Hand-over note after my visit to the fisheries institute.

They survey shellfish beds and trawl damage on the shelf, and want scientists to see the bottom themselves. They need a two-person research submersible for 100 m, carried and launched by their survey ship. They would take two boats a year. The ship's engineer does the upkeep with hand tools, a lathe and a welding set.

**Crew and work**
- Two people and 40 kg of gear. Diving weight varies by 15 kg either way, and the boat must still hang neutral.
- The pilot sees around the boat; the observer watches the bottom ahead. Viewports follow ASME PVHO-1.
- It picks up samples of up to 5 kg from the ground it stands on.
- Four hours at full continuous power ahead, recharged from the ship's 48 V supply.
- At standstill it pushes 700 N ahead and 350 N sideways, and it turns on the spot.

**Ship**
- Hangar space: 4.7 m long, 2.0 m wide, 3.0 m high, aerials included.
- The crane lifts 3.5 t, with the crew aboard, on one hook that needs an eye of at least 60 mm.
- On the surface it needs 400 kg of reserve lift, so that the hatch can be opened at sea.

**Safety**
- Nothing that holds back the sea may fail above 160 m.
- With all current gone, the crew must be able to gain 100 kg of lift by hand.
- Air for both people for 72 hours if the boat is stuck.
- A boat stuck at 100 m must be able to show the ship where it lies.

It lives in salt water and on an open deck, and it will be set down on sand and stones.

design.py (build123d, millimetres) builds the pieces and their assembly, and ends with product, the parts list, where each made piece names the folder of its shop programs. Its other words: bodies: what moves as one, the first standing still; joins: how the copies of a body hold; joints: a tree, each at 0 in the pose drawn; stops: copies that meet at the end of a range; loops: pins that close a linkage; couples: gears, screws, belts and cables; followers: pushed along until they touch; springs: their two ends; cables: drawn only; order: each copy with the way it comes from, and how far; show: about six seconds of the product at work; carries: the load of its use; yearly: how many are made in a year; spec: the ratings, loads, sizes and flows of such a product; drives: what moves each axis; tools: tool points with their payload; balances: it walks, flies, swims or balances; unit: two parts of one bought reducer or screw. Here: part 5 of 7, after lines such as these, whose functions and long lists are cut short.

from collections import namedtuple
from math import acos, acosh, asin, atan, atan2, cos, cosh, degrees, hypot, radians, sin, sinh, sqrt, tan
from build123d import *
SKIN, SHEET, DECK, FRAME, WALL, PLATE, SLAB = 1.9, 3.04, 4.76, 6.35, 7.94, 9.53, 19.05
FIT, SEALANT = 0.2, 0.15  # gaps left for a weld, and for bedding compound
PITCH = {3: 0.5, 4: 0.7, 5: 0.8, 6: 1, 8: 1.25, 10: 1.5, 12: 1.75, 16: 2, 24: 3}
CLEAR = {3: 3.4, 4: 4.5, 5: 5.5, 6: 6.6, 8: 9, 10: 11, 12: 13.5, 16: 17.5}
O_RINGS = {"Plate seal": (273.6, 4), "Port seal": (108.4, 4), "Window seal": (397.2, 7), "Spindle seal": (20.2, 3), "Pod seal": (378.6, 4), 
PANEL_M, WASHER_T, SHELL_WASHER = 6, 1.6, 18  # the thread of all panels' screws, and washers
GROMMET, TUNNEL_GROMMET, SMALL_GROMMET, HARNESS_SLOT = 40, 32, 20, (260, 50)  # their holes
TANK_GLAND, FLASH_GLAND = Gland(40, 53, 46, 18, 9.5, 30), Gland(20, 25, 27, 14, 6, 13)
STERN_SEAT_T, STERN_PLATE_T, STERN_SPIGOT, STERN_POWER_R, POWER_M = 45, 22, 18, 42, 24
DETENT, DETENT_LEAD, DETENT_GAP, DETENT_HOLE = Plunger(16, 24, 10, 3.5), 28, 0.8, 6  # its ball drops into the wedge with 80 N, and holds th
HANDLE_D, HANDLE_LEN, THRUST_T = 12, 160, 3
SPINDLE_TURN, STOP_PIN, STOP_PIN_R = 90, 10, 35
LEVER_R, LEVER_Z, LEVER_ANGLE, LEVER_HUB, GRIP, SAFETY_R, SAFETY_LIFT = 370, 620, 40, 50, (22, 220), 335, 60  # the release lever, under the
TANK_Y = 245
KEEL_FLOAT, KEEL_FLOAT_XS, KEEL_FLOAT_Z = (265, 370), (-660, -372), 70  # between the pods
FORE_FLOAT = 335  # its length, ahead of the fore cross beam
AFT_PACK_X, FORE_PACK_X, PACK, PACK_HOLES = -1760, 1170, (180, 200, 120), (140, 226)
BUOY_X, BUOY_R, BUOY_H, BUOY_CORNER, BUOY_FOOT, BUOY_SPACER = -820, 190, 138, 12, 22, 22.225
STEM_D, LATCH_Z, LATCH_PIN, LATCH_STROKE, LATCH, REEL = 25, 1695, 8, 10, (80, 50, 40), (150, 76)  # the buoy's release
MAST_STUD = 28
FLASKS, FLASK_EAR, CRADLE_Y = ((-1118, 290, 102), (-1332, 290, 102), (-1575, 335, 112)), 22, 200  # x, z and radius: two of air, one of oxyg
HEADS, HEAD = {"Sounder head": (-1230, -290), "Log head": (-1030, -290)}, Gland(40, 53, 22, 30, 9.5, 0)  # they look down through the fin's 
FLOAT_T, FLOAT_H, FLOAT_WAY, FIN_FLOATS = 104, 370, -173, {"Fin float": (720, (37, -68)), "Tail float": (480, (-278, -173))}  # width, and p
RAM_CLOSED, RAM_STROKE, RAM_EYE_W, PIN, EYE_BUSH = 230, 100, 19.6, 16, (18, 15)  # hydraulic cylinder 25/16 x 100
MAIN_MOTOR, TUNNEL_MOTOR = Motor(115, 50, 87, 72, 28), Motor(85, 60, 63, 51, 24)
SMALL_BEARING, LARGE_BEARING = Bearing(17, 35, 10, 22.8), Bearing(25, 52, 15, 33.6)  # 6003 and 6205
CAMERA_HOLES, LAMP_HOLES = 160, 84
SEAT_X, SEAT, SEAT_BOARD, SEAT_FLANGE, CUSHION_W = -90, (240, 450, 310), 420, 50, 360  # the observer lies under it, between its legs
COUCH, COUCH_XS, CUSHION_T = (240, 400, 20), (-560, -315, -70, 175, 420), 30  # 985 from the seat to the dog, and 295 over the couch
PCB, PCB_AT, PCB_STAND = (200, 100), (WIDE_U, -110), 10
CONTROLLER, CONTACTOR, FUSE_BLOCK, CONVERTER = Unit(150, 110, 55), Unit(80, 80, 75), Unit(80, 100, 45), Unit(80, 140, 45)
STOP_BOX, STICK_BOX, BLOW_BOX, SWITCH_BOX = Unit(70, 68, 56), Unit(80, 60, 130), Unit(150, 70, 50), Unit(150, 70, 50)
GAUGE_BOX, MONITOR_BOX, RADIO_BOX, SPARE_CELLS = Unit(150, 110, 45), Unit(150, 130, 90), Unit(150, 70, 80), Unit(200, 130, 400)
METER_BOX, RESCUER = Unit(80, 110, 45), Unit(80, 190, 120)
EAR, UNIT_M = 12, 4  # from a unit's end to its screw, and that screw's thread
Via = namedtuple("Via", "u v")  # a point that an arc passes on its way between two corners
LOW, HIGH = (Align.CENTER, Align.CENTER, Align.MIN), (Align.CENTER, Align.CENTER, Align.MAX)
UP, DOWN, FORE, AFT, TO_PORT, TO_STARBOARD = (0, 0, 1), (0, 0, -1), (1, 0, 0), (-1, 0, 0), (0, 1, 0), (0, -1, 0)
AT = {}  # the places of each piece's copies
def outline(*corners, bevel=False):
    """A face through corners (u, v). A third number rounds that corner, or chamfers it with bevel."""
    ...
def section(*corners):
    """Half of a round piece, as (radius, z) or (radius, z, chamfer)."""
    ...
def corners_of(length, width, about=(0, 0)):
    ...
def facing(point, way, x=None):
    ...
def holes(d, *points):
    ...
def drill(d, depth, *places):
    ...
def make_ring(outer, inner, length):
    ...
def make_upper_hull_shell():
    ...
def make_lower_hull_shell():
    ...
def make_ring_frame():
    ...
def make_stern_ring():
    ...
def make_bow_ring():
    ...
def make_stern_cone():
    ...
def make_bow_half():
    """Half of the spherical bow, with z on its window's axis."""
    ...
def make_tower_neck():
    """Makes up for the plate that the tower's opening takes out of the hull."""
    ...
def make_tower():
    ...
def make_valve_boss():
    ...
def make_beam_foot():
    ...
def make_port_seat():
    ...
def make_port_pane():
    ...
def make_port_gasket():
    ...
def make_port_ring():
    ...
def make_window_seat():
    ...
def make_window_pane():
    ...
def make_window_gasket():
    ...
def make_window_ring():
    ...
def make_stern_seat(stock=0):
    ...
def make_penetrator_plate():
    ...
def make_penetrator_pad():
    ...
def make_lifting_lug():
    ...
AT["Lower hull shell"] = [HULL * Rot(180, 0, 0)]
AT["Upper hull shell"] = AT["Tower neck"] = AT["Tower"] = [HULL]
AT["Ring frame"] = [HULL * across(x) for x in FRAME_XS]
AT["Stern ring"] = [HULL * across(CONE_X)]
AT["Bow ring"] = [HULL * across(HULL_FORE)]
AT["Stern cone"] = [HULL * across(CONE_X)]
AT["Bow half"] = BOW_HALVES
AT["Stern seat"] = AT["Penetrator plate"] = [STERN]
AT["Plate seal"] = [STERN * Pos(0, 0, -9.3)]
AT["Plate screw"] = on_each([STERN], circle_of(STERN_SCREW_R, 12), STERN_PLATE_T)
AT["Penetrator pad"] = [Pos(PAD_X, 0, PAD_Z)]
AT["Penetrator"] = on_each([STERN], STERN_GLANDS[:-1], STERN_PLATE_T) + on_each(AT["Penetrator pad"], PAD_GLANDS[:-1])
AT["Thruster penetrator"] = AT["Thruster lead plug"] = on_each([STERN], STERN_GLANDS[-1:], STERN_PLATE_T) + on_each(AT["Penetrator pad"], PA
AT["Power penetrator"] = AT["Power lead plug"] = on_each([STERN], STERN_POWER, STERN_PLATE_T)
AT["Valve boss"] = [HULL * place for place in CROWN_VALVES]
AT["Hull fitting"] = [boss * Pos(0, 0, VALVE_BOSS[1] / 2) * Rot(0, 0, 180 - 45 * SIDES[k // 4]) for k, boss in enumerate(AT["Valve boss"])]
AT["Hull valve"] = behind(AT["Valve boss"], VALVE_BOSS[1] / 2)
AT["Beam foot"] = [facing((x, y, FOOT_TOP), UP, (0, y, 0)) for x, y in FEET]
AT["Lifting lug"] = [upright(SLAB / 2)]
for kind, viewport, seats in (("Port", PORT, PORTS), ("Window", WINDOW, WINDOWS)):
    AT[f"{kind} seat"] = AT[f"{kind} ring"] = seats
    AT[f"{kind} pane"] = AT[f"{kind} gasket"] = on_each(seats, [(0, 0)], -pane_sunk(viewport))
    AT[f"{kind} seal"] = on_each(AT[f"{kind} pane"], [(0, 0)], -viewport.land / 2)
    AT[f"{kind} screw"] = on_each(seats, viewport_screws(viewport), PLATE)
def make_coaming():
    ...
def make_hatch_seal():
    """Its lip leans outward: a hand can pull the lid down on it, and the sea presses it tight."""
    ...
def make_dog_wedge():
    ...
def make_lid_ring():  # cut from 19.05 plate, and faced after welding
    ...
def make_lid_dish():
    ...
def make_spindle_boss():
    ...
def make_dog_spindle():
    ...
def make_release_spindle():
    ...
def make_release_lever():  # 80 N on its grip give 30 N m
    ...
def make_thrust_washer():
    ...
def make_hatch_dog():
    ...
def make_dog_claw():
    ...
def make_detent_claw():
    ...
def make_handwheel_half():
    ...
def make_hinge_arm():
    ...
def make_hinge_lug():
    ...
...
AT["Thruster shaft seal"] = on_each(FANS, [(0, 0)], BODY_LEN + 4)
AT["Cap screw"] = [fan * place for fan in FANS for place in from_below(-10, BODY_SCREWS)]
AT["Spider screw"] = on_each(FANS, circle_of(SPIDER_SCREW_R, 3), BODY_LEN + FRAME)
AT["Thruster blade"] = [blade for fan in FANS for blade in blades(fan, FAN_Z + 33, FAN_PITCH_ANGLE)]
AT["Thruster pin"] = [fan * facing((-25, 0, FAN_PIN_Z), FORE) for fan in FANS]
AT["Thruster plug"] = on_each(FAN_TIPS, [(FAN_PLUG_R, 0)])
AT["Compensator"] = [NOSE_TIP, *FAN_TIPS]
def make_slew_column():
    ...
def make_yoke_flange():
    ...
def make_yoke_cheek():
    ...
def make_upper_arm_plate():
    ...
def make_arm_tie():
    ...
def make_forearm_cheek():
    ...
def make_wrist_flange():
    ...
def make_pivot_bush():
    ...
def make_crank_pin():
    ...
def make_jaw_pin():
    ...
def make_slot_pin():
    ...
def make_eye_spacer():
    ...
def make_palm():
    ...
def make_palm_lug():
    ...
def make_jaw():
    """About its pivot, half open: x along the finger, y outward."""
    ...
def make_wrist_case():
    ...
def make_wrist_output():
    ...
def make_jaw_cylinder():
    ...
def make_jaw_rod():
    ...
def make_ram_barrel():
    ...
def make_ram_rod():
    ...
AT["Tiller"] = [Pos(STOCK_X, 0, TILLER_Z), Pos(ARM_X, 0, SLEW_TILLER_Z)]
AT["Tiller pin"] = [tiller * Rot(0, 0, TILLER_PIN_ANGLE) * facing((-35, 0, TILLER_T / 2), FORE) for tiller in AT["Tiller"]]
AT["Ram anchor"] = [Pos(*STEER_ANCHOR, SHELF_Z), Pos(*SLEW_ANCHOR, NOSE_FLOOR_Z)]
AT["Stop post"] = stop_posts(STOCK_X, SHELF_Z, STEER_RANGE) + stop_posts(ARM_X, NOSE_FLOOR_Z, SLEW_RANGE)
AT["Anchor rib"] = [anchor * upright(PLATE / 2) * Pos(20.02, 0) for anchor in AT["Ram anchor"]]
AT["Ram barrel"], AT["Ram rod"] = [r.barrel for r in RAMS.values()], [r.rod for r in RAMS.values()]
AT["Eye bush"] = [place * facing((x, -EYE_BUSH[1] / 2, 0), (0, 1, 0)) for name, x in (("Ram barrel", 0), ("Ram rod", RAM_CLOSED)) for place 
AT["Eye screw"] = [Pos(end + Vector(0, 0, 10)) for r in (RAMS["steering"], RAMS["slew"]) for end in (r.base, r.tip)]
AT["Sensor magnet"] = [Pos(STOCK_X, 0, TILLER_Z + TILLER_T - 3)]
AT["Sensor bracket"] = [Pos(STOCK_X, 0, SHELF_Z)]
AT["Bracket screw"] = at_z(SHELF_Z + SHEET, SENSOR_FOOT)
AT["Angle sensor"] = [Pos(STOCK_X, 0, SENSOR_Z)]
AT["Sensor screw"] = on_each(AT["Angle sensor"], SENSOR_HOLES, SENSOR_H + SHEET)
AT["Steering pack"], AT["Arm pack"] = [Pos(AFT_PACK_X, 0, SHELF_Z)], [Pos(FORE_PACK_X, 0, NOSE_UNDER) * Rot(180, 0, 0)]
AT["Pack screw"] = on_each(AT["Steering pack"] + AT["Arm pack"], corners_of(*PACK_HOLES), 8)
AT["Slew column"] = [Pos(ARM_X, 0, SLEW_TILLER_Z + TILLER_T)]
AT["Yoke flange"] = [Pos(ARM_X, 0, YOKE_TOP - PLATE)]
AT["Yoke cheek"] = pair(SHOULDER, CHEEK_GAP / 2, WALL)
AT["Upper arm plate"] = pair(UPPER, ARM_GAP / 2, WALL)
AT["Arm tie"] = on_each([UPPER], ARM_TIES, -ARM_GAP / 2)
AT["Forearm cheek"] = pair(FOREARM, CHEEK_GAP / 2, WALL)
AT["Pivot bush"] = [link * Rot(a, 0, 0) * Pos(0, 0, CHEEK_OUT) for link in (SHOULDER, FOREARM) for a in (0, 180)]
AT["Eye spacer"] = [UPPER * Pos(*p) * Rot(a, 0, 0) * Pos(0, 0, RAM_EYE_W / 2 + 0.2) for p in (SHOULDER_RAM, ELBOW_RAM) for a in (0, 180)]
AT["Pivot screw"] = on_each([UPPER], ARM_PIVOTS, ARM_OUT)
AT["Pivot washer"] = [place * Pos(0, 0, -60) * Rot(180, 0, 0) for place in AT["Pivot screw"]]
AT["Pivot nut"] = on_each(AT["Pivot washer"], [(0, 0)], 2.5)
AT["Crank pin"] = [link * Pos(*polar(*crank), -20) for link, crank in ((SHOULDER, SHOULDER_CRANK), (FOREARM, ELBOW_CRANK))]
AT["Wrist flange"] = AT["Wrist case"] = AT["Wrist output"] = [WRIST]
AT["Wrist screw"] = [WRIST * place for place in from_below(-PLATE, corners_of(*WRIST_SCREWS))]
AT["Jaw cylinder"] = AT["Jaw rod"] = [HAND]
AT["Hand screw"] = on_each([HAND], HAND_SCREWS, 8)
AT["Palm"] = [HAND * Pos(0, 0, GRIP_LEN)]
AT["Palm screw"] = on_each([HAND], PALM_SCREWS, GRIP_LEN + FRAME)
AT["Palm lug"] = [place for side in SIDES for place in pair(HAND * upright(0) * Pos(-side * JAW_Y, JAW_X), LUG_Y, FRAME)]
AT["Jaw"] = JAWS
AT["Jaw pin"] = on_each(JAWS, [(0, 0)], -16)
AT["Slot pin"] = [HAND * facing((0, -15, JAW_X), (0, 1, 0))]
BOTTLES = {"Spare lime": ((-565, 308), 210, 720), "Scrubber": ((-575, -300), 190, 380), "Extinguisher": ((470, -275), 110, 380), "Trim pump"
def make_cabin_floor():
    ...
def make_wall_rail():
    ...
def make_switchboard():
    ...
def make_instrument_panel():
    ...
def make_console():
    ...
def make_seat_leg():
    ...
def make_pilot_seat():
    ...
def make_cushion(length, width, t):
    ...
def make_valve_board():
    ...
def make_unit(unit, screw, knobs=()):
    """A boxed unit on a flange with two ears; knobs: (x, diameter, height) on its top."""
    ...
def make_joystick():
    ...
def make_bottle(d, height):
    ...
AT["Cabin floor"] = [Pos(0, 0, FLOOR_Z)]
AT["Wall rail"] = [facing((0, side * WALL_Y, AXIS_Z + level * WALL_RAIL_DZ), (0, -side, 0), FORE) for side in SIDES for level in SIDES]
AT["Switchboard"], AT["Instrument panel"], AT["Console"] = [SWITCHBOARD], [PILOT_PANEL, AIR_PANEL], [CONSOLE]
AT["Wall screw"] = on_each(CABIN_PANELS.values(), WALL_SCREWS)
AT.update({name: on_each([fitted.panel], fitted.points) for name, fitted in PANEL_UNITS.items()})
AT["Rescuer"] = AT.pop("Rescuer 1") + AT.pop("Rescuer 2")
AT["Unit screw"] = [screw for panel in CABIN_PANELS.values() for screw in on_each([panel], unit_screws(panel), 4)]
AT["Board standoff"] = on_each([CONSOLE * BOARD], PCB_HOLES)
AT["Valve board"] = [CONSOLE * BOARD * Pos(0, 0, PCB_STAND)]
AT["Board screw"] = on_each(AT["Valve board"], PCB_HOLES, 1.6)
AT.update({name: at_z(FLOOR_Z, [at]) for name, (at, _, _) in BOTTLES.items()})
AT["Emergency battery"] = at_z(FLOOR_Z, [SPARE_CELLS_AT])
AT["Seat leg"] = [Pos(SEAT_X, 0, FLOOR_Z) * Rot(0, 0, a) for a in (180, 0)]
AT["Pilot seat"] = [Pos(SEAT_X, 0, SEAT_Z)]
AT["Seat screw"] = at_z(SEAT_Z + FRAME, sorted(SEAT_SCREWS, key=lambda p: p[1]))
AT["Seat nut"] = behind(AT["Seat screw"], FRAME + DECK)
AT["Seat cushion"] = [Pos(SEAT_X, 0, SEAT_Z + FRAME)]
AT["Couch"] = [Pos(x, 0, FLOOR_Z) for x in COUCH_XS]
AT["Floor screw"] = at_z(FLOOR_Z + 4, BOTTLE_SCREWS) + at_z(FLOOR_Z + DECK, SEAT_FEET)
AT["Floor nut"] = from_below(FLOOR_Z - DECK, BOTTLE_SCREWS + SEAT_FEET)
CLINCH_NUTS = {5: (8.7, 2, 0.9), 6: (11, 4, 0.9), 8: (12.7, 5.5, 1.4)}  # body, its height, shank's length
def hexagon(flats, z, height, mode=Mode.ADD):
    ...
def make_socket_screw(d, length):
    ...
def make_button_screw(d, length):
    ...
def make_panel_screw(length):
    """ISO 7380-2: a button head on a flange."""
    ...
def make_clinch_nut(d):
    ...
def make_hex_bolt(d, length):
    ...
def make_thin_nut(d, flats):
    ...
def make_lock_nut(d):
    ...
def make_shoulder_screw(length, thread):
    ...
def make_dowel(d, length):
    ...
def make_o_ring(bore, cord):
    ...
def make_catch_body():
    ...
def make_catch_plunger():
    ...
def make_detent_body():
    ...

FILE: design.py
def make_detent_ball():
    with BuildPart() as ball:
        with Locations((0, 0, DETENT.stroke - DETENT.ball / 2)):
            Sphere(DETENT.ball / 2)
    return ball.part


def make_safety_pin():  # its ball isn't drawn
    with BuildPart() as pin:
        revolve(section((0, -48.5), (4, -48.5, 1.2), (4, 0), (6, 0), (6, 2.5), (4, 2.5), (4, 11.5, 0.8), (0, 11.5)), Axis.Z)
        with Locations(facing((0, 0, 20), FORE)):
            Torus(11.6, 0.9)
    return pin.part


def make_grommet(d):
    with BuildPart() as grommet:
        revolve(section((d / 2 - 3, 3, 1), (d / 2 + 4, 3, 1.5), (d / 2 + 4, 0), (d / 2 + 0.35, 0), (d / 2 + 0.35, -7, 1), (d / 2 - 3, -7, 1)), Axis.Z)
    return grommet.part


def make_slot_liner():
    length, width = HARNESS_SLOT
    with BuildPart() as liner:
        for grow, depth, mode in ((8, 3, Mode.ADD), (0.7, -7, Mode.ADD), (-6, 3, Mode.SUBTRACT), (-6, -7, Mode.SUBTRACT)):
            with BuildSketch():
                SlotOverall(length + grow, width + grow, rotation=90)
            extrude(amount=depth, mode=mode)
    return liner.part


def make_gland(g):
    with BuildPart() as gland:
        revolve(section((0, -g.thread), (g.d / 2, -g.thread, 0.7), (g.d / 2, 0), (0.48 * g.flats, 0), (0.48 * g.flats, g.height, g.d / 8), (0, g.height)), Axis.Z)
        hexagon(g.flats, 0, g.height / 4)
        drill(g.bore, g.height + g.thread, (0, 0, g.height))
    return gland.part


def make_gland_nut(g):
    with BuildPart() as nut:
        hexagon(g.flats, 0, g.nut)
        drill(g.d, g.nut, (0, 0, g.nut))
    return nut.part

def make_lip_seal(d, od):
    r, out = d / 2, od / 2
    with BuildPart() as seal:
        revolve(section((out, 0, 0.5), (out, 7, 0.5), (r + 1.5, 7), (r + 1.4, 5), (r, 2), (r + 1.6, 0.4), (r + 2.5, 0.4), (r + 2.1, 5), (out - 1.8, 5), (out - 1.6, 0)), Axis.Z)
    return seal.part


def make_inner_ring(b):
    return make_ring(b.split, b.bore, b.width)


def make_outer_ring(b):
    with BuildPart() as ring:
        revolve(section((b.split / 2 + 0.05, 0), (b.od / 2, 0, 0.3), (b.od / 2, b.width, 0.3), (b.split / 2 + 0.05, b.width)), Axis.Z)
    return ring.part


def make_standoff():
    with BuildPart() as standoff:
        hexagon(5.5, 0, PCB_STAND)
        Cylinder(1.5, 6, align=HIGH)
        drill(3, 7, (0, 0, PCB_STAND))
    return standoff.part


def make_stud_unit(*corners, stud=14, thread=16):
    """A round unit on a threaded stud; corners: its side, from the seat upward."""
    with BuildPart() as unit:
        revolve(section((0, -stud), (thread / 2, -stud, 1), (thread / 2, 0), *corners, (0, corners[-1][1])), Axis.Z)
    return unit.part


def make_mast_unit(*corners):
    return make_stud_unit(*corners, stud=MAST_STUD)


PENETRATOR_LEN, VALVE_LEN, HOSE_ELBOW = 46, 56, (24, 30, 16)


def make_penetrator():
    with BuildPart() as gland:
        add(make_stud_unit((10, 0), (10, 30), (8, PENETRATOR_LEN)))
        hexagon(22, 0, 8)
    return gland.part


Socket = namedtuple("Socket", "thread flats seat nose plug")  # a penetrator that takes a straight plug, which passes through a grommet
POWER_SOCKET, THRUSTER_SOCKET = Socket(POWER_M, 32, 10, 24, 30), Socket(16, 22, 8, 22, 20)


def make_socket(s):
    with BuildPart() as socket:
        add(make_stud_unit((s.thread / 2, s.nose, 0.8), thread=s.thread))
        hexagon(s.flats, 0, s.seat)
    return socket.part


def make_lead_plug(s):
    r = s.plug / 2
    with BuildPart() as plug:
        revolve(section((s.thread / 2, s.seat), (r, s.seat, 0.5), (r, s.nose + 8), (0.8 * r, PENETRATOR_LEN), (0, PENETRATOR_LEN), (0, s.nose + 0.5), (s.thread / 2, s.nose + 0.5)), Axis.Z)
    return plug.part


def make_hull_valve():
    with BuildPart() as valve:
        add(make_stud_unit((12, 0), (12, 40, 2), (8, 40), (8, VALVE_LEN)))
        with Locations(facing((0, 0, 24), FORE)):
            Cylinder(4, 20, align=LOW)
        with Locations((21, 0, 24)):
            Box(6, 10, 36)
    return valve.part


def make_beacon():
    return make_mast_unit((72, 0), (72, 72, 8), (50, 72), (50, 90), Via(42, 135), (14, 168), (14, 184, 3))


def make_aerial():
    with BuildPart() as aerial:
        add(make_mast_unit((19, 0), (19, 34, 6), (12, 34), (12, 70)))
        with Locations(Pos(0, 0, 60) * Rot(0, 4, 0)):
            Cone(10, 5, 570, align=LOW)
    return aerial.part


def make_light(pitch, offset, *corners):
    """A round light or camera along y, offset above its foot; corners: (radius, y)."""
    with BuildPart() as light:
        revolve(Pos(0, 0, offset) * outline((0, corners[0][1]), *corners, (0, corners[-1][1]), bevel=True), Axis((0, 0, offset), (0, 1, 0)))
        with BuildSketch():
            RectangleRounded(pitch + 24, 44, 10)
            holes(CLEAR[8], (-pitch / 2, 0), (pitch / 2, 0))
        extrude(amount=8)
        Box(pitch / 3, 44, offset, align=LOW)
    return light.part


def make_camera():
    return make_light(CAMERA_HOLES, 76, (54, -418, 5), (54, -352), (69, -352, 3), (69, -290, 3), (62, -290), (62, 118, 8), (14, 118), (14, 150), (10, 235))


def make_lamp():
    return make_light(LAMP_HOLES, 62, (104, -215), (106, -205), (45, -135), (26, -100), (26, 40, 6), (10, 40), (10, 70))


def make_flash():
    return make_light(CAMERA_HOLES, 76, (58, -56, 4), (58, 225), (70, 225, 3), (70, 290, 10), (11, 290), (11, 312))


def make_power_pack():
    with BuildPart() as pack:
        with BuildSketch():
            RectangleRounded(PACK[0], PACK[1] + 50, 10)
            holes(CLEAR[6], *corners_of(*PACK_HOLES))
        extrude(amount=8)
        with BuildSketch():
            RectangleRounded(*PACK[:2], 12)
        extrude(amount=PACK[2])
    return pack.part


def placed(name, piece):
    return [place * piece for place in AT[name]]


if __name__ == "__main__":
    assembly = Compound(children=[
        *placed("Lower hull shell", make_lower_hull_shell()),  # Lower hull shell
        *placed("Upper hull shell", make_upper_hull_shell()),  # Upper hull shell
        *placed("Tower neck", make_tower_neck()),  # Tower neck
        *placed("Tower", make_tower()),  # Tower
        *placed("Ring frame", make_ring_frame()),  # Ring frame
        *placed("Stern ring", make_stern_ring()),  # Stern ring
        *placed("Bow ring", make_bow_ring()),  # Bow ring
        *placed("Stern cone", make_stern_cone()),  # Stern cone
        *placed("Bow half", make_bow_half()),  # Bow half
        *placed("Stern seat", make_stern_seat()),  # Stern seat
        *placed("Penetrator plate", make_penetrator_plate()),  # Penetrator plate
        *placed("Plate seal", make_o_ring(*O_RINGS["Plate seal"])),  # Plate seal
        *placed("Plate screw", make_socket_screw(10, 35)),  # Plate screw
        *placed("Penetrator pad", make_penetrator_pad()),  # Penetrator pad
        *placed("Penetrator", make_penetrator()),  # Penetrator
        *placed("Power penetrator", make_socket(POWER_SOCKET)),  # Power penetrator
        *placed("Power lead plug", make_lead_plug(POWER_SOCKET)),  # Power lead plug
        *placed("Thruster penetrator", make_socket(THRUSTER_SOCKET)),  # Thruster penetrator
        *placed("Thruster lead plug", make_lead_plug(THRUSTER_SOCKET)),  # Thruster lead plug
        *placed("Valve boss", make_valve_boss()),  # Valve boss
        *placed("Hull fitting", make_plug(*HOSE_ELBOW)),  # Hull fitting
        *placed("Hull valve", make_hull_valve()),  # Hull valve
        *placed("Beam foot", make_beam_foot()),  # Beam foot
        *placed("Lifting lug", make_lifting_lug()),  # Lifting lug
        *placed("Port seat", make_port_seat()),  # Port seat
        *placed("Port pane", make_port_pane()),  # Port pane
        *placed("Port gasket", make_port_gasket()),  # Port gasket
        *placed("Port ring", make_port_ring()),  # Port ring
        *placed("Port seal", make_o_ring(*O_RINGS["Port seal"])),  # Port seal
        *placed("Port screw", make_socket_screw(8, 20)),  # Port screw
        *placed("Window seat", make_window_seat()),  # Window seat
        *placed("Window pane", make_window_pane()),  # Window pane
        *placed("Window gasket", make_window_gasket()),  # Window gasket
        *placed("Window ring", make_window_ring()),  # Window ring
        *placed("Window seal", make_o_ring(*O_RINGS["Window seal"])),  # Window seal
        *placed("Window screw", make_socket_screw(8, 20)),  # Window screw
        *placed("Coaming", make_coaming()),  # Coaming
        *placed("Dog wedge", make_dog_wedge()),  # Dog wedge
        *placed("Hatch seal", make_hatch_seal()),  # Hatch seal
        *placed("Lid ring", make_lid_ring()),  # Lid ring
        *placed("Lid dish", make_lid_dish()),  # Lid dish
        *placed("Lid handle", make_lid_handle()),  # Lid handle
        *placed("Breather", make_stud_unit((11, 0), (11, 22), (15, 22), (15, 34, 3))),  # Breather
        *placed("Cabin relief", make_stud_unit((14, 0), (14, 40, 4))),  # Cabin relief
        *placed("Spindle boss", make_spindle_boss()),  # Spindle boss
        *placed("Stop pin", make_dowel(STOP_PIN, 30)),  # Stop pin
        *placed("Dog spindle", make_dog_spindle()),  # Dog spindle
        *placed("Release spindle", make_release_spindle()),  # Release spindle
        *placed("Spindle seal", make_o_ring(*O_RINGS["Spindle seal"])),  # Spindle seal
        *placed("Thrust washer", make_thrust_washer()),  # Thrust washer
        *placed("Spindle handle", make_dowel(HANDLE_D, HANDLE_LEN)),  # Spindle handle
        *placed("Hatch dog", make_hatch_dog()),  # Hatch dog
        *placed("Dog claw", make_dog_claw()),  # Dog claw
        *placed("Detent claw", make_detent_claw()),  # Detent claw
        *placed("Handwheel half", make_handwheel_half()),  # Handwheel half
        *placed("Detent body", make_detent_body()),  # Detent body
        *placed("Detent ball", make_detent_ball()),  # Detent ball
        *placed("Dog screw", make_hex_bolt(10, 30)),  # Dog screw
        *placed("Dog nut", make_thin_nut(10, 16)),  # Dog nut
        *placed("Hinge arm", make_hinge_arm()),  # Hinge arm
        *placed("Hinge lug", make_hinge_lug()),  # Hinge lug
        *placed("Arm bar", make_arm_bar()),  # Arm bar
        *placed("Lug bar", make_lug_bar()),  # Lug bar
        *placed("Hinge pin", make_hinge_pin()),  # Hinge pin
        *placed("Hinge washer", make_ring(32, 8.4, 2)),  # Hinge washer
        *placed("Hinge screw", make_socket_screw(8, 16)),  # Hinge screw
        *placed("Hatch spring", make_hatch_spring()),  # Hatch spring
        *placed("Spring mandrel", make_spring_mandrel()),  # Spring mandrel
        *placed("Catch body", make_catch_body()),  # Catch body
        *placed("Catch plunger", make_catch_plunger()),  # Catch plunger
        *placed("Catch nut", make_thin_nut(16, 24)),  # Catch nut
        *placed("Release lever", make_release_lever()),  # Release lever
        *placed("Lever pin", make_dowel(8, LEVER_HUB)),  # Lever pin
        *placed("Lever grip", make_stud_unit((GRIP[0] / 2, 0), (GRIP[0] / 2, GRIP[1], 4))),  # Lever grip
        *placed("Safety pin", make_safety_pin()),  # Safety pin
        *placed("Release bar", make_dowel(16, 100)),  # Release bar
        *placed("Weight slab", make_weight_slab()),  # Weight slab
        *placed("Weight cap", make_weight_cap()),  # Weight cap
        *placed("Aft tank wall", make_aft_tank_wall()),  # Aft tank wall
        *placed("Fore tank wall", make_fore_tank_wall()),  # Fore tank wall
        *placed("Keel wall", make_keel_wall()),  # Keel wall
        *placed("Cross beam", make_cross_beam()),  # Cross beam
        *placed("Keel plate", make_keel_plate()),  # Keel plate
        *placed("Stringer", make_stringer()),  # Stringer
        *placed("Fender", make_fender()),  # Fender
        *placed("Tail stringer", make_tail_stringer()),  # Tail stringer
        *placed("Shell tab", make_shell_tab()),  # Shell tab
        *placed("Seam tab", make_seam_tab()),  # Seam tab
        *placed("Starboard upper shell", make_starboard_upper_shell()),  # Starboard upper shell
        *placed("Port upper shell", make_port_upper_shell()),  # Port upper shell
        *placed("Starboard lower shell", make_starboard_lower_shell()),  # Starboard lower shell
        *placed("Port lower shell", make_port_lower_shell()),  # Port lower shell
        *placed("Starboard lower seal", rim_seal(*RIM_SEALS["Starboard lower seal"])),  # Starboard lower seal
        *placed("Starboard upper seal", rim_seal(*RIM_SEALS["Starboard upper seal"])),  # Starboard upper seal
        *placed("Port lower seal", rim_seal(*RIM_SEALS["Port lower seal"])),  # Port lower seal
        *placed("Port upper seal", rim_seal(*RIM_SEALS["Port upper seal"])),  # Port upper seal
        *placed("Tail shell", make_tail_shell()),  # Tail shell
        *placed("Tail fender", make_tail_fender()),  # Tail fender
        *placed("Shell washer", make_ring(SHELL_WASHER, 6.4, WASHER_T)),  # Shell washer
        *placed("Shell screw", make_button_screw(PANEL_M, 16)),  # Shell screw
        *placed("Tank gland", make_gland(TANK_GLAND)),  # Tank gland
        *placed("Tank gland nut", make_gland_nut(TANK_GLAND)),  # Tank gland nut
        *placed("Tank gasket", make_tank_gasket()),  # Tank gasket
        *placed("Tank cover", make_tank_cover()),  # Tank cover
        *placed("Tank cover bolt", make_hex_bolt(PANEL_M, 16)),  # Tank cover bolt

        *placed("Keel float", make_float(KEEL_FLOAT[0], 2 * (TANK_Y - SEALANT), KEEL_FLOAT[1])),  # Keel float
        *placed("Fore float", make_float(FORE_FLOAT, 2 * (TANK_Y - SEALANT), KEEL_FLOAT[1])),  # Fore float
        *placed("Flash gland", make_gland(FLASH_GLAND)),  # Flash gland
        *placed("Flash gland nut", make_gland_nut(FLASH_GLAND)),  # Flash gland nut
        *placed("Vent valve", make_shell_fitting(84, 12)),  # Vent valve
        *placed("Side transducer", make_shell_fitting(104, 16)),  # Side transducer
        *placed("Aft frame", make_aft_frame()),  # Aft frame
        *placed("Aft panel", make_aft_panel()),  # Aft panel
        *placed("Mid panel", make_mid_panel()),  # Mid panel
        *placed("Aft deck", make_aft_deck()),  # Aft deck
        *placed("Starboard beam tail", make_starboard_beam_tail()),  # Starboard beam tail
        *placed("Port beam tail", make_port_beam_tail()),  # Port beam tail
        *placed("Aft belly", make_aft_belly()),  # Aft belly
        *placed("Guard rail", make_guard_rail()),  # Guard rail
        *placed("Beam post", make_beam_post()),  # Beam post
        *placed("Beam bulkhead", make_beam_bulkhead()),  # Beam bulkhead
        *placed("Steering shelf", make_steering_shelf()),  # Steering shelf
        *placed("Tunnel", make_tunnel()),  # Tunnel
        *placed("Spider", make_spider()),  # Spider
        *placed("Trim tank", make_trim_tank()),  # Trim tank
        *placed("Trim head", make_trim_head()),  # Trim head
        *placed("Trim boss", make_trim_boss()),  # Trim boss
        *placed("Trim fitting", make_plug(*HOSE_ELBOW)),  # Trim fitting
        *placed("Trim cover", make_trim_cover()),  # Trim cover
        *placed("Cover screw", make_socket_screw(8, 16)),  # Cover screw
        *placed("Cover nut", make_clinch_nut(8)),  # Cover nut
        *placed("Aft panel screw", make_panel_screw(10)),  # Aft panel screw
        *placed("Beam tail screw", make_panel_screw(10)),  # Beam tail screw
        *placed("Panel tab", make_panel_tab()),  # Panel tab
        *placed("Sloped tab", make_sloped_tab()),  # Sloped tab
        *placed("Beam pillar", make_beam_pillar()),  # Beam pillar
        *placed("Deck washer", make_ring(24, 13, 2.5)),  # Deck washer
        *placed("Deck bolt", make_hex_bolt(12, 130)),  # Deck bolt
        *placed("Beam boss", make_beam_boss()),  # Beam boss
        *placed("Beam bolt", make_hex_bolt(12, 30)),  # Beam bolt
        *placed("Tail lid", make_tail_lid()),  # Tail lid
        *placed("Tail lid screw", make_panel_screw(16)),  # Tail lid screw
        *placed("Tail lid nut", make_clinch_nut(6)),  # Tail lid nut
        *placed("Aerial", make_aerial()),  # Aerial
        *placed("Call aerial", make_mast_unit((17, 0), (17, 52, 6), (6, 52), (6, 96, 2))),  # Call aerial
        *placed("Pinger", make_mast_unit((21, 0), (21, 88, 8))),  # Pinger
        *placed("Beacon", make_beacon()),  # Beacon
        *placed("Telephone transducer", make_mast_unit((24, 0), (24, 62, 4), (17, 62), (17, 96, 8))),  # Telephone transducer
        *placed("Mast nut", make_lock_nut(16)),  # Mast nut
        *placed("Grab rail", make_grab_rail()),  # Grab rail
        *placed("Grab loop", make_grab_loop()),  # Grab loop
        *placed("Loop doubler", make_loop_doubler()),  # Loop doubler
        *placed("Buoy foot", make_buoy_foot()),  # Buoy foot
        *placed("Buoy base", make_buoy_base()),  # Buoy base
        *placed("Buoy spacer", make_buoy_spacer()),  # Buoy spacer
        *placed("Buoy float", make_buoy_float()),  # Buoy float
        *placed("Buoy shell", make_buoy_shell()),  # Buoy shell
        *placed("Buoy bolt", make_buoy_bolt()),  # Buoy bolt
        *placed("Buoy stem", make_buoy_stem()),  # Buoy stem
        *placed("Latch case", make_latch_case()),  # Latch case
        *placed("Latch pin", make_dowel(LATCH_PIN, 52)),  # Latch pin
        *placed("Line reel", make_line_reel()),  # Line reel
        *placed("Latch screw", make_panel_screw(12)),  # Latch screw
        *placed("Fore frame", make_fore_frame()),  # Fore frame
        *placed("Fore panel", make_fore_panel()),  # Fore panel
        *placed("Fore panel screw", make_panel_screw(10)),  # Fore panel screw
        *placed("Fore deck", make_fore_deck()),  # Fore deck
        *placed("Nose lid", make_nose_lid()),  # Nose lid
        *placed("Nose lid screw", make_panel_screw(12)),  # Nose lid screw
        *placed("Nose lid nut", make_clinch_nut(6)),  # Nose lid nut
        *placed("Fore belly", make_fore_belly()),  # Fore belly
        *placed("Nose band", make_nose_band()),  # Nose band
        *placed("Nose band screw", make_panel_screw(12)),  # Nose band screw
        *placed("Nose bulkhead", make_nose_bulkhead()),  # Nose bulkhead
        *placed("Nose floor", make_nose_floor()),  # Nose floor
        *placed("Drum", make_drum()),  # Drum
        *placed("Drum floor", make_drum_floor()),  # Drum floor
        *placed("Camera", make_camera()),  # Camera
        *placed("Lamp", make_lamp()),  # Lamp
        *placed("Light screw", make_socket_screw(8, 25)),  # Light screw
        *placed("Light nut", make_clinch_nut(8)),  # Light nut
        *placed("Compass", make_compass()),  # Compass
        *placed("Compass screw", make_panel_screw(12)),  # Compass screw
        *placed("Fin frame", make_fin_frame()),  # Fin frame
        *placed("Fin panel", make_fin_panel()),  # Fin panel
        *placed("Fin door", make_fin_door()),  # Fin door
        *placed("Filler panel", make_filler_panel()),  # Filler panel
        *placed("Horn panel", make_horn_panel()),  # Horn panel
        *placed("Seam strip", make_seam_strip()),  # Seam strip
        *placed("Corner strip", make_corner_strip()),  # Corner strip
        *placed("Deck strip", make_deck_strip()),  # Deck strip
        *placed("Grommet", make_grommet(GROMMET)),  # Grommet
        *placed("Tunnel grommet", make_grommet(TUNNEL_GROMMET)),  # Tunnel grommet
        *placed("Slot liner", make_slot_liner()),  # Slot liner
        *placed("Small grommet", make_grommet(SMALL_GROMMET)),  # Small grommet
        *placed("Fin panel screw", make_panel_screw(10)),  # Fin panel screw
        *placed("Fin deck", make_fin_deck()),  # Fin deck
        *placed("Fin bottom", make_fin_bottom()),  # Fin bottom
        *placed("Starboard fin tail", make_starboard_fin_tail()),  # Starboard fin tail
        *placed("Port fin tail", make_port_fin_tail()),  # Port fin tail
        *placed("Fin tail screw", make_panel_screw(10)),  # Fin tail screw
        *placed("Fin bulkhead", make_fin_bulkhead()),  # Fin bulkhead
        *placed("Flask cradle", make_flask_cradle()),  # Flask cradle
        *placed("Air flask", make_flask(FLASKS[0][2])),  # Air flask
        *placed("Oxygen flask", make_flask(FLASKS[2][2])),  # Oxygen flask
        *placed("Air collar", make_collar(FLASKS[0][2])),  # Air collar
        *placed("Oxygen collar", make_collar(FLASKS[2][2])),  # Oxygen collar
        *placed("Air filler", make_mast_unit((15, 0), (15, 18, 1), (11, 18), (11, 32, 2))),  # Air filler
        *placed("Oxygen filler", make_mast_unit((15, 0), (15, 18, 1), (11, 18), (11, 28, 2))),  # Oxygen filler
        *placed("Filler nut", make_lock_nut(16)),  # Filler nut
        *placed("Flask screw", make_socket_screw(8, 20)),  # Flask screw
        *placed("Flask nut", make_clinch_nut(8)),  # Flask nut
        *placed("Fin float", make_float(FLOAT_T, FIN_FLOATS["Fin float"][0], FLOAT_H)),  # Fin float
        *placed("Tail float", make_float(FLOAT_T, FIN_FLOATS["Tail float"][0], FLOAT_H)),  # Tail float
        *placed("Fin post", make_fin_post()),  # Fin post
        *placed("Fin gusset", make_fin_gusset()),  # Fin gusset
        *placed("Fin skid", make_fin_skid()),  # Fin skid
        *placed("Anode", make_anode()),  # Anode
        *placed("Anode screw", make_socket_screw(8, 35)),  # Anode screw
        *placed("Anode nut", make_clinch_nut(8)),  # Anode nut
        *placed("Echo sounder", make_unit(FIN_UNITS["Echo sounder"][1], 6)),  # Echo sounder
        *placed("Log", make_unit(FIN_UNITS["Log"][1], 6)),  # Log
        *placed("Sounder head", make_head()),  # Sounder head
        *placed("Log head", make_head()),  # Log head
        *placed("Head nut", make_gland_nut(HEAD)),  # Head nut
        *placed("Sounder screw", make_socket_screw(6, 16)),  # Sounder screw
        *placed("Sounder nut", make_clinch_nut(6)),  # Sounder nut
        *placed("Pod tube", make_pod_tube()),  # Pod tube
        *placed("Cell tray", make_cell_tray()),  # Cell tray
        *placed("Pod head", make_pod_head()),  # Pod head
        *placed("Pod flange", make_pod_flange()),  # Pod flange
        *placed("Pod cover", make_pod_cover()),  # Pod cover
        *placed("Pod seal", make_o_ring(*O_RINGS["Pod seal"])),  # Pod seal
        *placed("Pod screw", make_socket_screw(10, 30)),  # Pod screw
        *placed("Pod boss", make_pod_boss()),  # Pod boss
        *placed("Pod plug", make_plug(*POD_PLUG)),  # Pod plug
        *placed("Relief valve", make_stud_unit((19, 0), (19, 26, 4), thread=POWER_M)),  # Relief valve
        *placed("Purge valve", make_stud_unit((17, 0), (17, 20, 1), (15, 20), (15, 32, 3), thread=POWER_M)),  # Purge valve
        *placed("Pod skid", make_pod_skid()),  # Pod skid
        *placed("Skid gusset", make_skid_gusset()),  # Skid gusset
        *placed("Pod band", make_pod_band()),  # Pod band
        *placed("Pod stud", make_pod_stud()),  # Pod stud
        *placed("Pod saddle", make_pod_saddle()),  # Pod saddle
        *placed("Saddle bolt", make_hex_bolt(16, 45)),  # Saddle bolt
        *placed("Saddle nut", make_lock_nut(16)),  # Saddle nut
        *placed("Hull anode screw", make_socket_screw(8, 25)),  # Hull anode screw
        *placed("Tray rail", make_tray_rail()),  # Tray rail
        *placed("Tray screw", make_socket_screw(6, 12)),  # Tray screw
        *placed("Tray keeper", make_tray_keeper()),  # Tray keeper
        *placed("Rail nut", make_clinch_nut(6)),  # Rail nut
        *placed("Cell", make_cell()),  # Cell
        *placed("Cell pad", make_cell_pad()),  # Cell pad
        *placed("Cell strap", make_cell_strap()),  # Cell strap
        *placed("Strap screw", make_socket_screw(6, 12)),  # Strap screw
        *placed("Pod fuse", make_unit(POD_UNITS["Pod fuse"][0], 6)),  # Pod fuse
        *placed("Recombiner", make_unit(POD_UNITS["Recombiner"][0], 6)),  # Recombiner
        *placed("Pod sensor", make_unit(POD_UNITS["Pod sensor"][0], 6)),  # Pod sensor
        *placed("Pod unit screw", make_socket_screw(6, 12)),  # Pod unit screw
        *placed("Tray nut", make_clinch_nut(6)),  # Tray nut
        *placed("Flash bracket", make_flash_bracket()),  # Flash bracket
        *placed("Flash", make_flash()),  # Flash
        *placed("Flash screw", make_socket_screw(8, 16)),  # Flash screw
        *placed("Motor sleeve", make_motor_sleeve()),  # Motor sleeve
        *placed("Duct skin", make_duct_skin()),  # Duct skin
        *placed("Upper stock", make_upper_stock()),  # Upper stock
        *placed("Lower stock", make_lower_stock()),  # Lower stock
        *placed("Stock collar", make_stock_collar()),  # Stock collar
        *placed("Stock bush", make_stock_bush()),  # Stock bush
        *placed("Bush washer", make_ring(16, 8.4, WASHER_T)),  # Bush washer
        *placed("Bush screw", make_socket_screw(8, 30)),  # Bush screw
        *placed("Bush nut", make_clinch_nut(8)),  # Bush nut
        *placed("Duct liner", make_duct_liner()),  # Duct liner
        *placed("Duct nose", make_duct_nose()),  # Duct nose
        *placed("Duct lug", make_duct_lug()),  # Duct lug
        *placed("Duct stay", make_duct_stay()),  # Duct stay
        *placed("Grille", make_grille()),  # Grille
        *placed("Grille screw", make_button_screw(5, 10)),  # Grille screw
        *placed("Grille nut", make_clinch_nut(5)),  # Grille nut
        *placed("Sleeve screw", make_button_screw(8, 16)),  # Sleeve screw
        *placed("Motor housing", make_motor_housing()),  # Motor housing
        *placed("Motor nose", make_motor_nose()),  # Motor nose
        *placed("Bearing housing", make_bearing_housing()),  # Bearing housing
        *placed("Rotor shaft", make_rotor_shaft()),  # Rotor shaft
        *placed("Propeller shaft", make_propeller_shaft()),  # Propeller shaft
        *placed("Propeller hub", make_propeller_hub()),  # Propeller hub
        *placed("Main stator", make_stator(MAIN_MOTOR)),  # Main stator
        *placed("Main rotor", make_rotor(MAIN_MOTOR)),  # Main rotor
        *placed("Reducer case", make_reducer_case()),  # Reducer case
        *placed("Reducer input", make_reducer_sleeve(14, 8.5, 106, 136.7, ROTOR_KEY)),  # Reducer input
        *placed("Reducer output", make_reducer_sleeve(20, 11, 137, 178, SHAFT_KEY)),  # Reducer output
        *placed("Rotor key", make_key(ROTOR_KEY, 8.5)),  # Rotor key
        *placed("Shaft key", make_key(SHAFT_KEY, 11)),  # Shaft key
        *placed("Main seal ring", make_o_ring(*O_RINGS["Main seal ring"])),  # Main seal ring
        *placed("Main shaft seal", make_lip_seal(25, 40)),  # Main shaft seal
        *placed("Housing screw", make_socket_screw(6, 25)),  # Housing screw
        *placed("Reducer screw", make_socket_screw(6, 30)),  # Reducer screw
        *placed("Large inner ring", make_inner_ring(LARGE_BEARING)),  # Large inner ring
        *placed("Large outer ring", make_outer_ring(LARGE_BEARING)),  # Large outer ring
        *placed("Propeller blade", make_propeller_blade()),  # Propeller blade
        *placed("Propeller pin", make_dowel(8, 80)),  # Propeller pin
        *placed("Main plug", make_plug(*MAIN_PLUG)),  # Main plug
        *placed("Thruster housing", make_thruster_housing()),  # Thruster housing
        *placed("Thruster cap", make_thruster_cap()),  # Thruster cap
        *placed("Thruster shaft", make_thruster_shaft()),  # Thruster shaft
        *placed("Thruster hub", make_thruster_hub()),  # Thruster hub
        *placed("Tunnel stator", make_stator(TUNNEL_MOTOR)),  # Tunnel stator
        *placed("Tunnel rotor", make_rotor(TUNNEL_MOTOR)),  # Tunnel rotor
        *placed("Small inner ring", make_inner_ring(SMALL_BEARING)),  # Small inner ring
        *placed("Small outer ring", make_outer_ring(SMALL_BEARING)),  # Small outer ring
        *placed("Cap seal", make_o_ring(*O_RINGS["Cap seal"])),  # Cap seal
        *placed("Thruster shaft seal", make_lip_seal(17, 30)),  # Thruster shaft seal
        *placed("Cap screw", make_socket_screw(5, 20)),  # Cap screw
        *placed("Spider screw", make_socket_screw(6, 16)),  # Spider screw
        *placed("Thruster blade", make_thruster_blade()),  # Thruster blade
        *placed("Thruster pin", make_dowel(5, 50)),  # Thruster pin
        *placed("Thruster plug", make_plug(*TUNNEL_PLUG)),  # Thruster plug
        *placed("Compensator", make_compensator()),  # Compensator
        *placed("Tiller", make_tiller()),  # Tiller
        *placed("Tiller pin", make_dowel(10, 70)),  # Tiller pin
        *placed("Ram anchor", make_ram_anchor()),  # Ram anchor
        *placed("Anchor rib", make_anchor_rib()),  # Anchor rib
        *placed("Stop post", make_stop_post()),  # Stop post
        *placed("Ram barrel", make_ram_barrel()),  # Ram barrel
        *placed("Ram rod", make_ram_rod()),  # Ram rod
        *placed("Eye bush", make_ring(EYE_BUSH[0], PIN + 0.1, EYE_BUSH[1])),  # Eye bush
        *placed("Eye screw", make_shoulder_screw(20, 18)),  # Eye screw
        *placed("Sensor magnet", make_ring(10, 0, 3)),  # Sensor magnet
        *placed("Sensor bracket", make_sensor_bracket()),  # Sensor bracket
        *placed("Bracket screw", make_socket_screw(6, 12)),  # Bracket screw
        *placed("Angle sensor", make_angle_sensor()),  # Angle sensor
        *placed("Sensor screw", make_socket_screw(5, 12)),  # Sensor screw
        *placed("Steering pack", make_power_pack()),  # Steering pack
        *placed("Arm pack", make_power_pack()),  # Arm pack
        *placed("Pack screw", make_socket_screw(6, 16)),  # Pack screw
        *placed("Slew column", make_slew_column()),  # Slew column
        *placed("Yoke flange", make_yoke_flange()),  # Yoke flange
        *placed("Yoke cheek", make_yoke_cheek()),  # Yoke cheek
        *placed("Upper arm plate", make_upper_arm_plate()),  # Upper arm plate
        *placed("Arm tie", make_arm_tie()),  # Arm tie
        *placed("Forearm cheek", make_forearm_cheek()),  # Forearm cheek
        *placed("Pivot bush", make_pivot_bush()),  # Pivot bush
        *placed("Eye spacer", make_eye_spacer()),  # Eye spacer
        *placed("Pivot screw", make_shoulder_screw(60, 18)),  # Pivot screw
        *placed("Pivot washer", make_ring(24, 13, 2.5)),  # Pivot washer
        *placed("Pivot nut", make_lock_nut(12)),  # Pivot nut
        *placed("Crank pin", make_crank_pin()),  # Crank pin
        *placed("Wrist flange", make_wrist_flange()),  # Wrist flange
        *placed("Wrist case", make_wrist_case()),  # Wrist case
        *placed("Wrist output", make_wrist_output()),  # Wrist output
        *placed("Wrist screw", make_socket_screw(6, 20)),  # Wrist screw
        *placed("Jaw cylinder", make_jaw_cylinder()),  # Jaw cylinder
        *placed("Jaw rod", make_jaw_rod()),  # Jaw rod
        *placed("Hand screw", make_socket_screw(6, 16)),  # Hand screw
        *placed("Palm", make_palm()),  # Palm
        *placed("Palm screw", make_socket_screw(6, 16)),  # Palm screw
        *placed("Palm lug", make_palm_lug()),  # Palm lug
        *placed("Jaw", make_jaw()),  # Jaw
        *placed("Jaw pin", make_jaw_pin()),  # Jaw pin
        *placed("Slot pin", make_slot_pin()),  # Slot pin
        *placed("Cabin floor", make_cabin_floor()),  # Cabin floor
        *placed("Wall rail", make_wall_rail()),  # Wall rail
        *placed("Wall screw", make_panel_screw(12)),  # Wall screw
        *placed("Switchboard", make_switchboard()),  # Switchboard
        *placed("Motor controller", make_unit(CONTROLLER, UNIT_M)),  # Motor controller
        *placed("Contactor", make_unit(CONTACTOR, UNIT_M)),  # Contactor
        *placed("Fuse block", make_unit(FUSE_BLOCK, UNIT_M)),  # Fuse block
        *placed("Converter", make_unit(CONVERTER, UNIT_M)),  # Converter
        *placed("Instrument panel", make_instrument_panel()),  # Instrument panel
        *placed("Monitor", make_unit(MONITOR_BOX, UNIT_M)),  # Monitor
        *placed("Radio", make_unit(RADIO_BOX, UNIT_M, [(50, 20, 14)])),  # Radio
        *placed("Oxygen regulator", make_unit(GAUGE_BOX, UNIT_M, [(-35, 60, 8), (40, 36, 26)])),  # Oxygen regulator
        *placed("Emergency switch", make_unit(SWITCH_BOX, UNIT_M, [(-45, 34, 22), (40, 22, 10)])),  # Emergency switch
        *placed("Air monitor", make_unit(SWITCH_BOX, UNIT_M)),  # Air monitor
        *placed("Unit screw", make_socket_screw(UNIT_M, 10)),  # Unit screw
        *placed("Board standoff", make_standoff()),  # Board standoff
        *placed("Valve board", make_valve_board()),  # Valve board
        *placed("Board screw", make_socket_screw(3, 6)),  # Board screw
        *placed("Console", make_console()),  # Console
        *placed("Stop button", make_unit(STOP_BOX, UNIT_M, [(0, 22, 16), (0, 40, 32)])),  # Stop button
        *placed("Joystick", make_joystick()),  # Joystick
        *placed("Gauge panel", make_unit(GAUGE_BOX, UNIT_M, [(0, 100, 8)])),  # Gauge panel
        *placed("Battery meter", make_unit(METER_BOX, UNIT_M, [(0, 60, 6)])),  # Battery meter
        *placed("Flask gauges", make_unit(METER_BOX, UNIT_M, [(x, 22, 6) for x in (-25, 0, 25)])),  # Flask gauges
        *placed("Rescuer", make_unit(RESCUER, UNIT_M)),  # Rescuer
        *placed("Blow valves", make_unit(BLOW_BOX, UNIT_M, [(x, 40, 30) for x in (-48, 0, 48)])),  # Blow valves
        *placed("Switch panel", make_unit(SWITCH_BOX, UNIT_M, [(x, 12, 20) for x in range(-55, 56, 22)])),  # Switch panel
        *placed("Scrubber", make_bottle(*BOTTLES["Scrubber"][1:])),  # Scrubber
        *placed("Spare lime", make_bottle(*BOTTLES["Spare lime"][1:])),  # Spare lime
        *placed("Emergency battery", make_unit(SPARE_CELLS, 6)),  # Emergency battery
        *placed("Trim pump", make_bottle(*BOTTLES["Trim pump"][1:])),  # Trim pump
        *placed("Extinguisher", make_bottle(*BOTTLES["Extinguisher"][1:])),  # Extinguisher
        *placed("Reserve oxygen", make_bottle(*BOTTLES["Reserve oxygen"][1:])),  # Reserve oxygen
        *placed("Pilot seat", make_pilot_seat()),  # Pilot seat
        *placed("Seat leg", make_seat_leg()),  # Seat leg
        *placed("Seat screw", make_socket_screw(6, 16)),  # Seat screw
        *placed("Seat nut", make_clinch_nut(6)),  # Seat nut
        *placed("Seat cushion", make_cushion(SEAT[0], CUSHION_W, CUSHION_T)),  # Seat cushion
        *placed("Couch", make_cushion(*COUCH)),  # Couch
        *placed("Floor screw", make_socket_screw(6, 16)),  # Floor screw
        *placed("Floor nut", make_clinch_nut(6)),  # Floor nut
    ])


# ---------------------------------------------------------------- Pieces

STEEL, STAINLESS, SHEET_AL, BAR_AL = "structural steel S355", "stainless steel 316", "aluminium 5052-H32", "aluminium 6061-T6"
GREY, WHITE, DARK, BLACK = "#b9bcbd paint", "white paint", "#45484a paint", "black paint"


def made(material, finish, names):
    return {name: {"folder": name.lower().replace(" ", "_"), "material": material, "finish": finish} for name in names.split(", ")}


def standard(size, names):
    return {name: {"bought": size, "material": STAINLESS, "finish": "stainless steel"} for name in names.split(", ")}


def unit(size, material, finish, grams, names, **more):
    return {name: {"bought": size, "material": material, "finish": finish, "grams": grams, **more} for name in names.split(", ")}


def thread(d, start, end, at=((0, 0),), male=False, pitch=None):
    return [{"male": male, "d": d, "pitch": pitch or PITCH[d], "from": [*p, start], "to": [*p, end]} for p in at]


def gland(size, g, name):
    return {**unit(size, STAINLESS, "stainless steel", g.d**2 // 6, name, threads=thread(g.d, 0, -g.thread, male=True, pitch=1.5)), **unit(f"locknut M{g.d} x 1.5, A4", STAINLESS, "stainless steel", g.d**3 // 720, f"{name} nut", threads=thread(g.d, 0, g.nut, pitch=1.5))}


def socket(ways, s, grams, name):
    nose = {"d": s.thread, "start": s.seat, "end": s.nose, "pitch": 1.5}
    return {**unit(f"hull socket M{s.thread} with face O-ring, {ways}, 100 bar", STAINLESS, "stainless steel", grams, f"{name} penetrator", threads=thread(s.thread, 0, -14, male=True) + thread(**nose, male=True)),
            **unit(f"straight underwater plug {s.plug} across, moulded on its lead, {ways}", "rubber CR", "black rubber", grams // 4, f"{name} lead plug", threads=thread(**nose))}


STUD, LONG_STUD, POWER_STUD = thread(16, 0, -14, male=True), thread(16, 0, -MAST_STUD, male=True), thread(POWER_M, 0, -14, male=True)
RAM = "hydraulic cylinder 25/16 x 100, bronze-bushed eyes for 16 mm pins, 180 bar"
PLUNGER, SOLENOID = "index plunger M16x1.5, pin 8, travel 8, no rest position, stainless", "oil-filled solenoid pin actuator 24 V 2 A, 100 N, stroke 10, spring-extended"
BALL_PLUNGER = "ball plunger M16 x 24, slot, stainless, 50 to 110 N"
FLASK_VALVE = "valve, charging port, 4-20 mA pressure sender"
PIECES = {
    **made(STEEL, GREY, "Lower hull shell, Upper hull shell, Tower neck, Tower, Ring frame, Stern ring, Stern cone, Bow half, Window ring, Cabin floor, Hinge lug, Lug bar"),
    # Whatever has a bare sealing face in the sea is stainless, and is welded in with 309L filler
    **made(STAINLESS, GREY, "Stern seat, Penetrator pad, Port seat, Window seat, Coaming, Dog wedge, Valve boss"),
    **made(STAINLESS, WHITE, "Pod flange, Pod cover, Pod boss"),
    **made(STEEL, GREY, "Aft tank wall, Fore tank wall, Keel wall, Cross beam, Keel plate, Stringer, Tail stringer, Shell tab, Seam tab, Tank cover, Beam foot, Wall rail"),
    **made(STEEL, GREY, "Starboard upper shell, Port upper shell, Starboard lower shell, Port lower shell"),
    **made(STEEL, WHITE, "Bow ring, Fender, Lid handle, Hinge arm, Arm bar, Duct stay, Pod tube, Pod head, Pod saddle, Pod band, Pod stud, Tray rail, Flash bracket"),
    **made(STEEL, DARK, "Lifting lug, Lid dish, Port ring, Weight slab, Weight cap, Pod skid, Skid gusset, Duct skin, Duct liner, Duct nose, Duct lug, Grille, Motor sleeve"),
    **made(STAINLESS, DARK, "Lid ring, Upper stock, Lower stock, Stock collar, Thruster blade"),
    **made(STAINLESS, "stainless steel", "Penetrator plate, Spindle boss, Dog spindle, Hatch dog, Dog claw, Detent claw, Handwheel half, Hinge pin, Buoy stem, Tiller, Eye spacer"),
    **made(STAINLESS, "stainless steel", "Rotor shaft, Propeller shaft, Propeller hub, Propeller blade, Thruster shaft, Thruster hub"),
    **made(STAINLESS, WHITE, "Slew column, Yoke flange, Yoke cheek, Upper arm plate, Arm tie, Forearm cheek, Wrist flange, Palm, Palm lug, Jaw"),
    **made(SHEET_AL, GREY, "Aft frame, Aft panel, Mid panel, Aft deck, Starboard beam tail, Port beam tail, Aft belly, Beam bulkhead, Steering shelf, Trim tank, Trim head, Trim cover, Loop doubler, Anchor rib, Tail lid, Buoy base"),
    **made(SHEET_AL, GREY, "Fore frame, Fore panel, Fore deck, Nose lid, Fore belly, Nose bulkhead, Nose floor, Drum, Drum floor"),
    **made(SHEET_AL, GREY, "Fin frame, Fin panel, Fin door, Filler panel, Horn panel, Seam strip, Corner strip, Deck strip, Fin deck, Fin bottom, Starboard fin tail, Port fin tail, Fin bulkhead, Flask cradle, Fin gusset"),
    **made(SHEET_AL, DARK, "Nose band, Buoy shell"),
    **made(SHEET_AL, BLACK, "Tunnel, Spider"),
    **made(SHEET_AL, "aluminium", "Cell tray, Cell strap, Sensor bracket, Switchboard, Instrument panel, Console, Pilot seat, Seat leg"),
    **made(BAR_AL, "red paint", "Release lever"),
    **made(BAR_AL, GREY, "Beam post, Fin post, Beam boss, Beam pillar, Buoy foot, Buoy spacer, Ram anchor, Stop post, Trim boss, Fin skid, Panel tab, Sloped tab"),
    **made(BAR_AL, DARK, "Guard rail, Grab rail, Grab loop"),
    **made(BAR_AL, WHITE, "Tail fender, Motor housing, Motor nose, Bearing housing, Thruster housing, Thruster cap"),
    **made("ASA", "#b9bcbd plastic", "Tail shell"),
    **made("acrylic", "clear", "Port pane, Window pane"),
    **made("acetal (POM)", "black plastic", "Stock bush, Spring mandrel"),
    **made("phosphor bronze", "bronze", "Release spindle, Thrust washer, Pivot bush, Crank pin, Jaw pin, Slot pin"),
    **made("rubber NBR", "black rubber", "Tank gasket, Port gasket, Window gasket"),
    **made("FR4", "green", "Valve board"),
    # Screws, nuts and pins are A4 stainless. Screws that have no lock nut are set in thread locker; those in aluminium have a clinch nut, or a diameter of thread or more
    **standard("ISO4762 M3x6", "Board screw"),
    **standard("ISO4762 M4x10", "Unit screw"),
    **standard("ISO4762 M5x12", "Sensor screw"),
    **standard("ISO4762 M5x20", "Cap screw"),
    **standard("ISO4762 M6x12", "Bracket screw, Tray screw, Strap screw, Pod unit screw"),
    **standard("ISO4762 M6x16", "Spider screw, Pack screw, Hand screw, Palm screw, Sounder screw, Floor screw, Seat screw"),
    **standard("ISO4762 M6x20", "Wrist screw"),
    **standard("ISO4762 M6x25", "Housing screw"),
    **standard("ISO4762 M6x30", "Reducer screw"),
    **standard("ISO4762 M8x16", "Hinge screw, Flash screw, Cover screw"),
    **standard("ISO4762 M8x20", "Port screw, Window screw, Flask screw"),
    **standard("ISO4762 M8x25", "Light screw, Hull anode screw"),
    **standard("ISO4762 M8x30", "Bush screw"),
    **standard("ISO4762 M8x35", "Anode screw"),
    **standard("ISO4762 M10x30", "Pod screw"),
    **standard("ISO4762 M10x35", "Plate screw"),
    **standard("ISO7380 M5x10", "Grille screw"),
    **standard("ISO7380 M6x16", "Shell screw"),  # class 80
    **standard("ISO7380 M8x16", "Sleeve screw"),
    **standard("ISO4017 M6x16", "Tank cover bolt"),
    **standard("ISO4017 M10x30", "Dog screw"),
    **standard("ISO4017 M12x30", "Beam bolt"),
    **standard("ISO4017 M12x130", "Deck bolt"),
    **standard("ISO4017 M16x45", "Saddle bolt"),  # class 80
    **standard("ISO4035 M10", "Dog nut"),
    **standard("ISO4035 M16x1.5", "Catch nut"),
    **standard("ISO7040 M12", "Pivot nut"),
    **standard("ISO7040 M16", "Mast nut, Saddle nut, Filler nut"),
    **standard("CLINCH M5", "Grille nut"),
    **standard("CLINCH M6", "Tail lid nut, Nose lid nut, Sounder nut, Rail nut, Tray nut, Floor nut, Seat nut"),
    **standard("ISO7089 M8", "Bush washer"),
    **standard("ISO7089 M12", "Pivot washer, Deck washer"),
    # The ridges that give grooved pins their grip, and the serrations and undercut that lock clinch nuts in their sheet, aren't drawn
    **unit("grooved pin ISO 8741 10 x 30, A4", STAINLESS, "stainless steel", 18, "Stop pin"),
    **unit("grooved pin ISO 8744 5 x 50, A4", STAINLESS, "stainless steel", 8, "Thruster pin"),
    **unit("grooved pin ISO 8744 8 x 50, A4", STAINLESS, "stainless steel", 20, "Lever pin"),
    **unit("grooved pin ISO 8744 8 x 80, A4", STAINLESS, "stainless steel", 32, "Propeller pin"),
    **unit("grooved pin ISO 8744 10 x 70, A4", STAINLESS, "stainless steel", 43, "Tiller pin"),
    **unit("centre-grooved pin ISO 8742 12 x 160, A4", STAINLESS, "stainless steel", 142, "Spindle handle"),
    **unit("centre-grooved pin ISO 8742 16 x 100, A4", STAINLESS, "stainless steel", 158, "Release bar"),
    **unit("flanged button head screw ISO 7380-2 M6 x 10, A4", STAINLESS, "stainless steel", 4, "Aft panel screw, Beam tail screw, Fore panel screw, Fin panel screw, Fin tail screw", threads=thread(PANEL_M, 0, -10, male=True)),
    **unit("flanged button head screw ISO 7380-2 M6 x 12, A4", STAINLESS, "stainless steel", 5, "Nose lid screw, Nose band screw, Latch screw, Compass screw, Wall screw", threads=thread(PANEL_M, 0, -12, male=True)),
    **unit("flanged button head screw ISO 7380-2 M6 x 16, A4", STAINLESS, "stainless steel", 6, "Tail lid screw", threads=thread(PANEL_M, 0, -16, male=True)),
    **unit("self-clinching nut M8, stainless", STAINLESS, "stainless steel", 4, "Cover nut, Light nut, Flask nut, Anode nut, Bush nut", threads=thread(8, CLINCH_NUTS[8][1], -CLINCH_NUTS[8][2])),
    **unit("large washer ISO 7093 M6, A4", STAINLESS, "stainless steel", 3, "Shell washer"),
    "Sensor magnet": {"bought": "MAGNET 10x3"},
    **{f"{size} {ring} ring": {"bought": f"BEARING {number}"} for size, number in (("Small", 6003), ("Large", 6205)) for ring in ("inner", "outer")},
    **{name: {"bought": f"ORING {bore}x{cord}", "material": "rubber NBR"} for name, (bore, cord) in O_RINGS.items()},
    **unit("mudguard washer 8.4 x 32 x 2, A4", STAINLESS, "stainless steel", 12, "Hinge washer"),
    **unit("shoulder screw 16 x 20, M12, ISO 7379, A4", STAINLESS, "stainless steel", 85, "Eye screw", threads=thread(12, -20, -38, male=True)),
    **unit("shoulder screw 16 x 60, M12, ISO 7379, A4", STAINLESS, "stainless steel", 148, "Pivot screw", threads=thread(12, -60, -78, male=True)),
    **unit("low-head shoulder screw 10 x 4, M6, A4", STAINLESS, "stainless steel", 14, "Tray keeper", threads=thread(6, 0, -10, male=True)),
    **unit("eye bolt M12 x 160, A4", STAINLESS, "stainless steel", 260, "Buoy bolt", threads=thread(12, -BUOY_H, -BUOY_H - 2 * SHEET - 18, male=True)),
    **unit("hexagon standoff M3 x 10, male and female", "brass", "nickel", 2, "Board standoff", threads=thread(3, 0, -6, male=True) + thread(3, PCB_STAND, 3)),
    **unit("parallel key DIN6885 A 5 x 5 x 20", "steel", "steel", 4, "Rotor key"),
    **unit("parallel key DIN6885 A 6 x 6 x 28", "steel", "steel", 8, "Shaft key"),
    **unit("rotary shaft seal 25 x 40 x 7, type A, nbr", "rubber NBR", "black rubber", 12, "Main shaft seal"),
    **unit("rotary shaft seal 17 x 30 x 7, type A, nbr", "rubber NBR", "black rubber", 7, "Thruster shaft seal"),
    **unit("hatch lip seal 10.5 x 8, nbr, vulcanised to a ring of 570", "rubber NBR", "black rubber", 125, "Hatch seal"),
    **unit("lipped rubber edge strip 66 x 3, nbr, cut and vulcanised to a frame", "rubber NBR", "black rubber", 950, ", ".join(RIM_SEALS)),
    **unit("rubber band 30 x 5 for a 204 mm cylinder", "rubber CR", "black rubber", 130, "Air collar"),
    **unit("rubber band 30 x 5 for a 224 mm cylinder", "rubber CR", "black rubber", 145, "Oxygen collar"),
    **unit("self-adhesive sponge rubber pad 200 x 60 x 10, soft", "foam", "black foam", 15, "Cell pad"),
    **gland("stainless cable gland M40 x 1.5, long thread, four-hole insert with a blanking pin, IP68", TANK_GLAND, "Tank gland"),
    **gland("stainless cable gland M20 x 1.5, long thread, cable 7 to 13 mm, IP68", FLASH_GLAND, "Flash gland"),
    **unit("push-in rubber edge trim, 570 long", "rubber CR", "black rubber", 35, "Slot liner"),
    **unit("slit push-in cable grommet for a 40 mm hole", "rubber CR", "black rubber", 6, "Grommet"),
    **unit("slit push-in cable grommet for a 32 mm hole", "rubber CR", "black rubber", 5, "Tunnel grommet"),
    **unit("push-in cable grommet for a 20 mm hole", "rubber CR", "black rubber", 3, "Small grommet"),
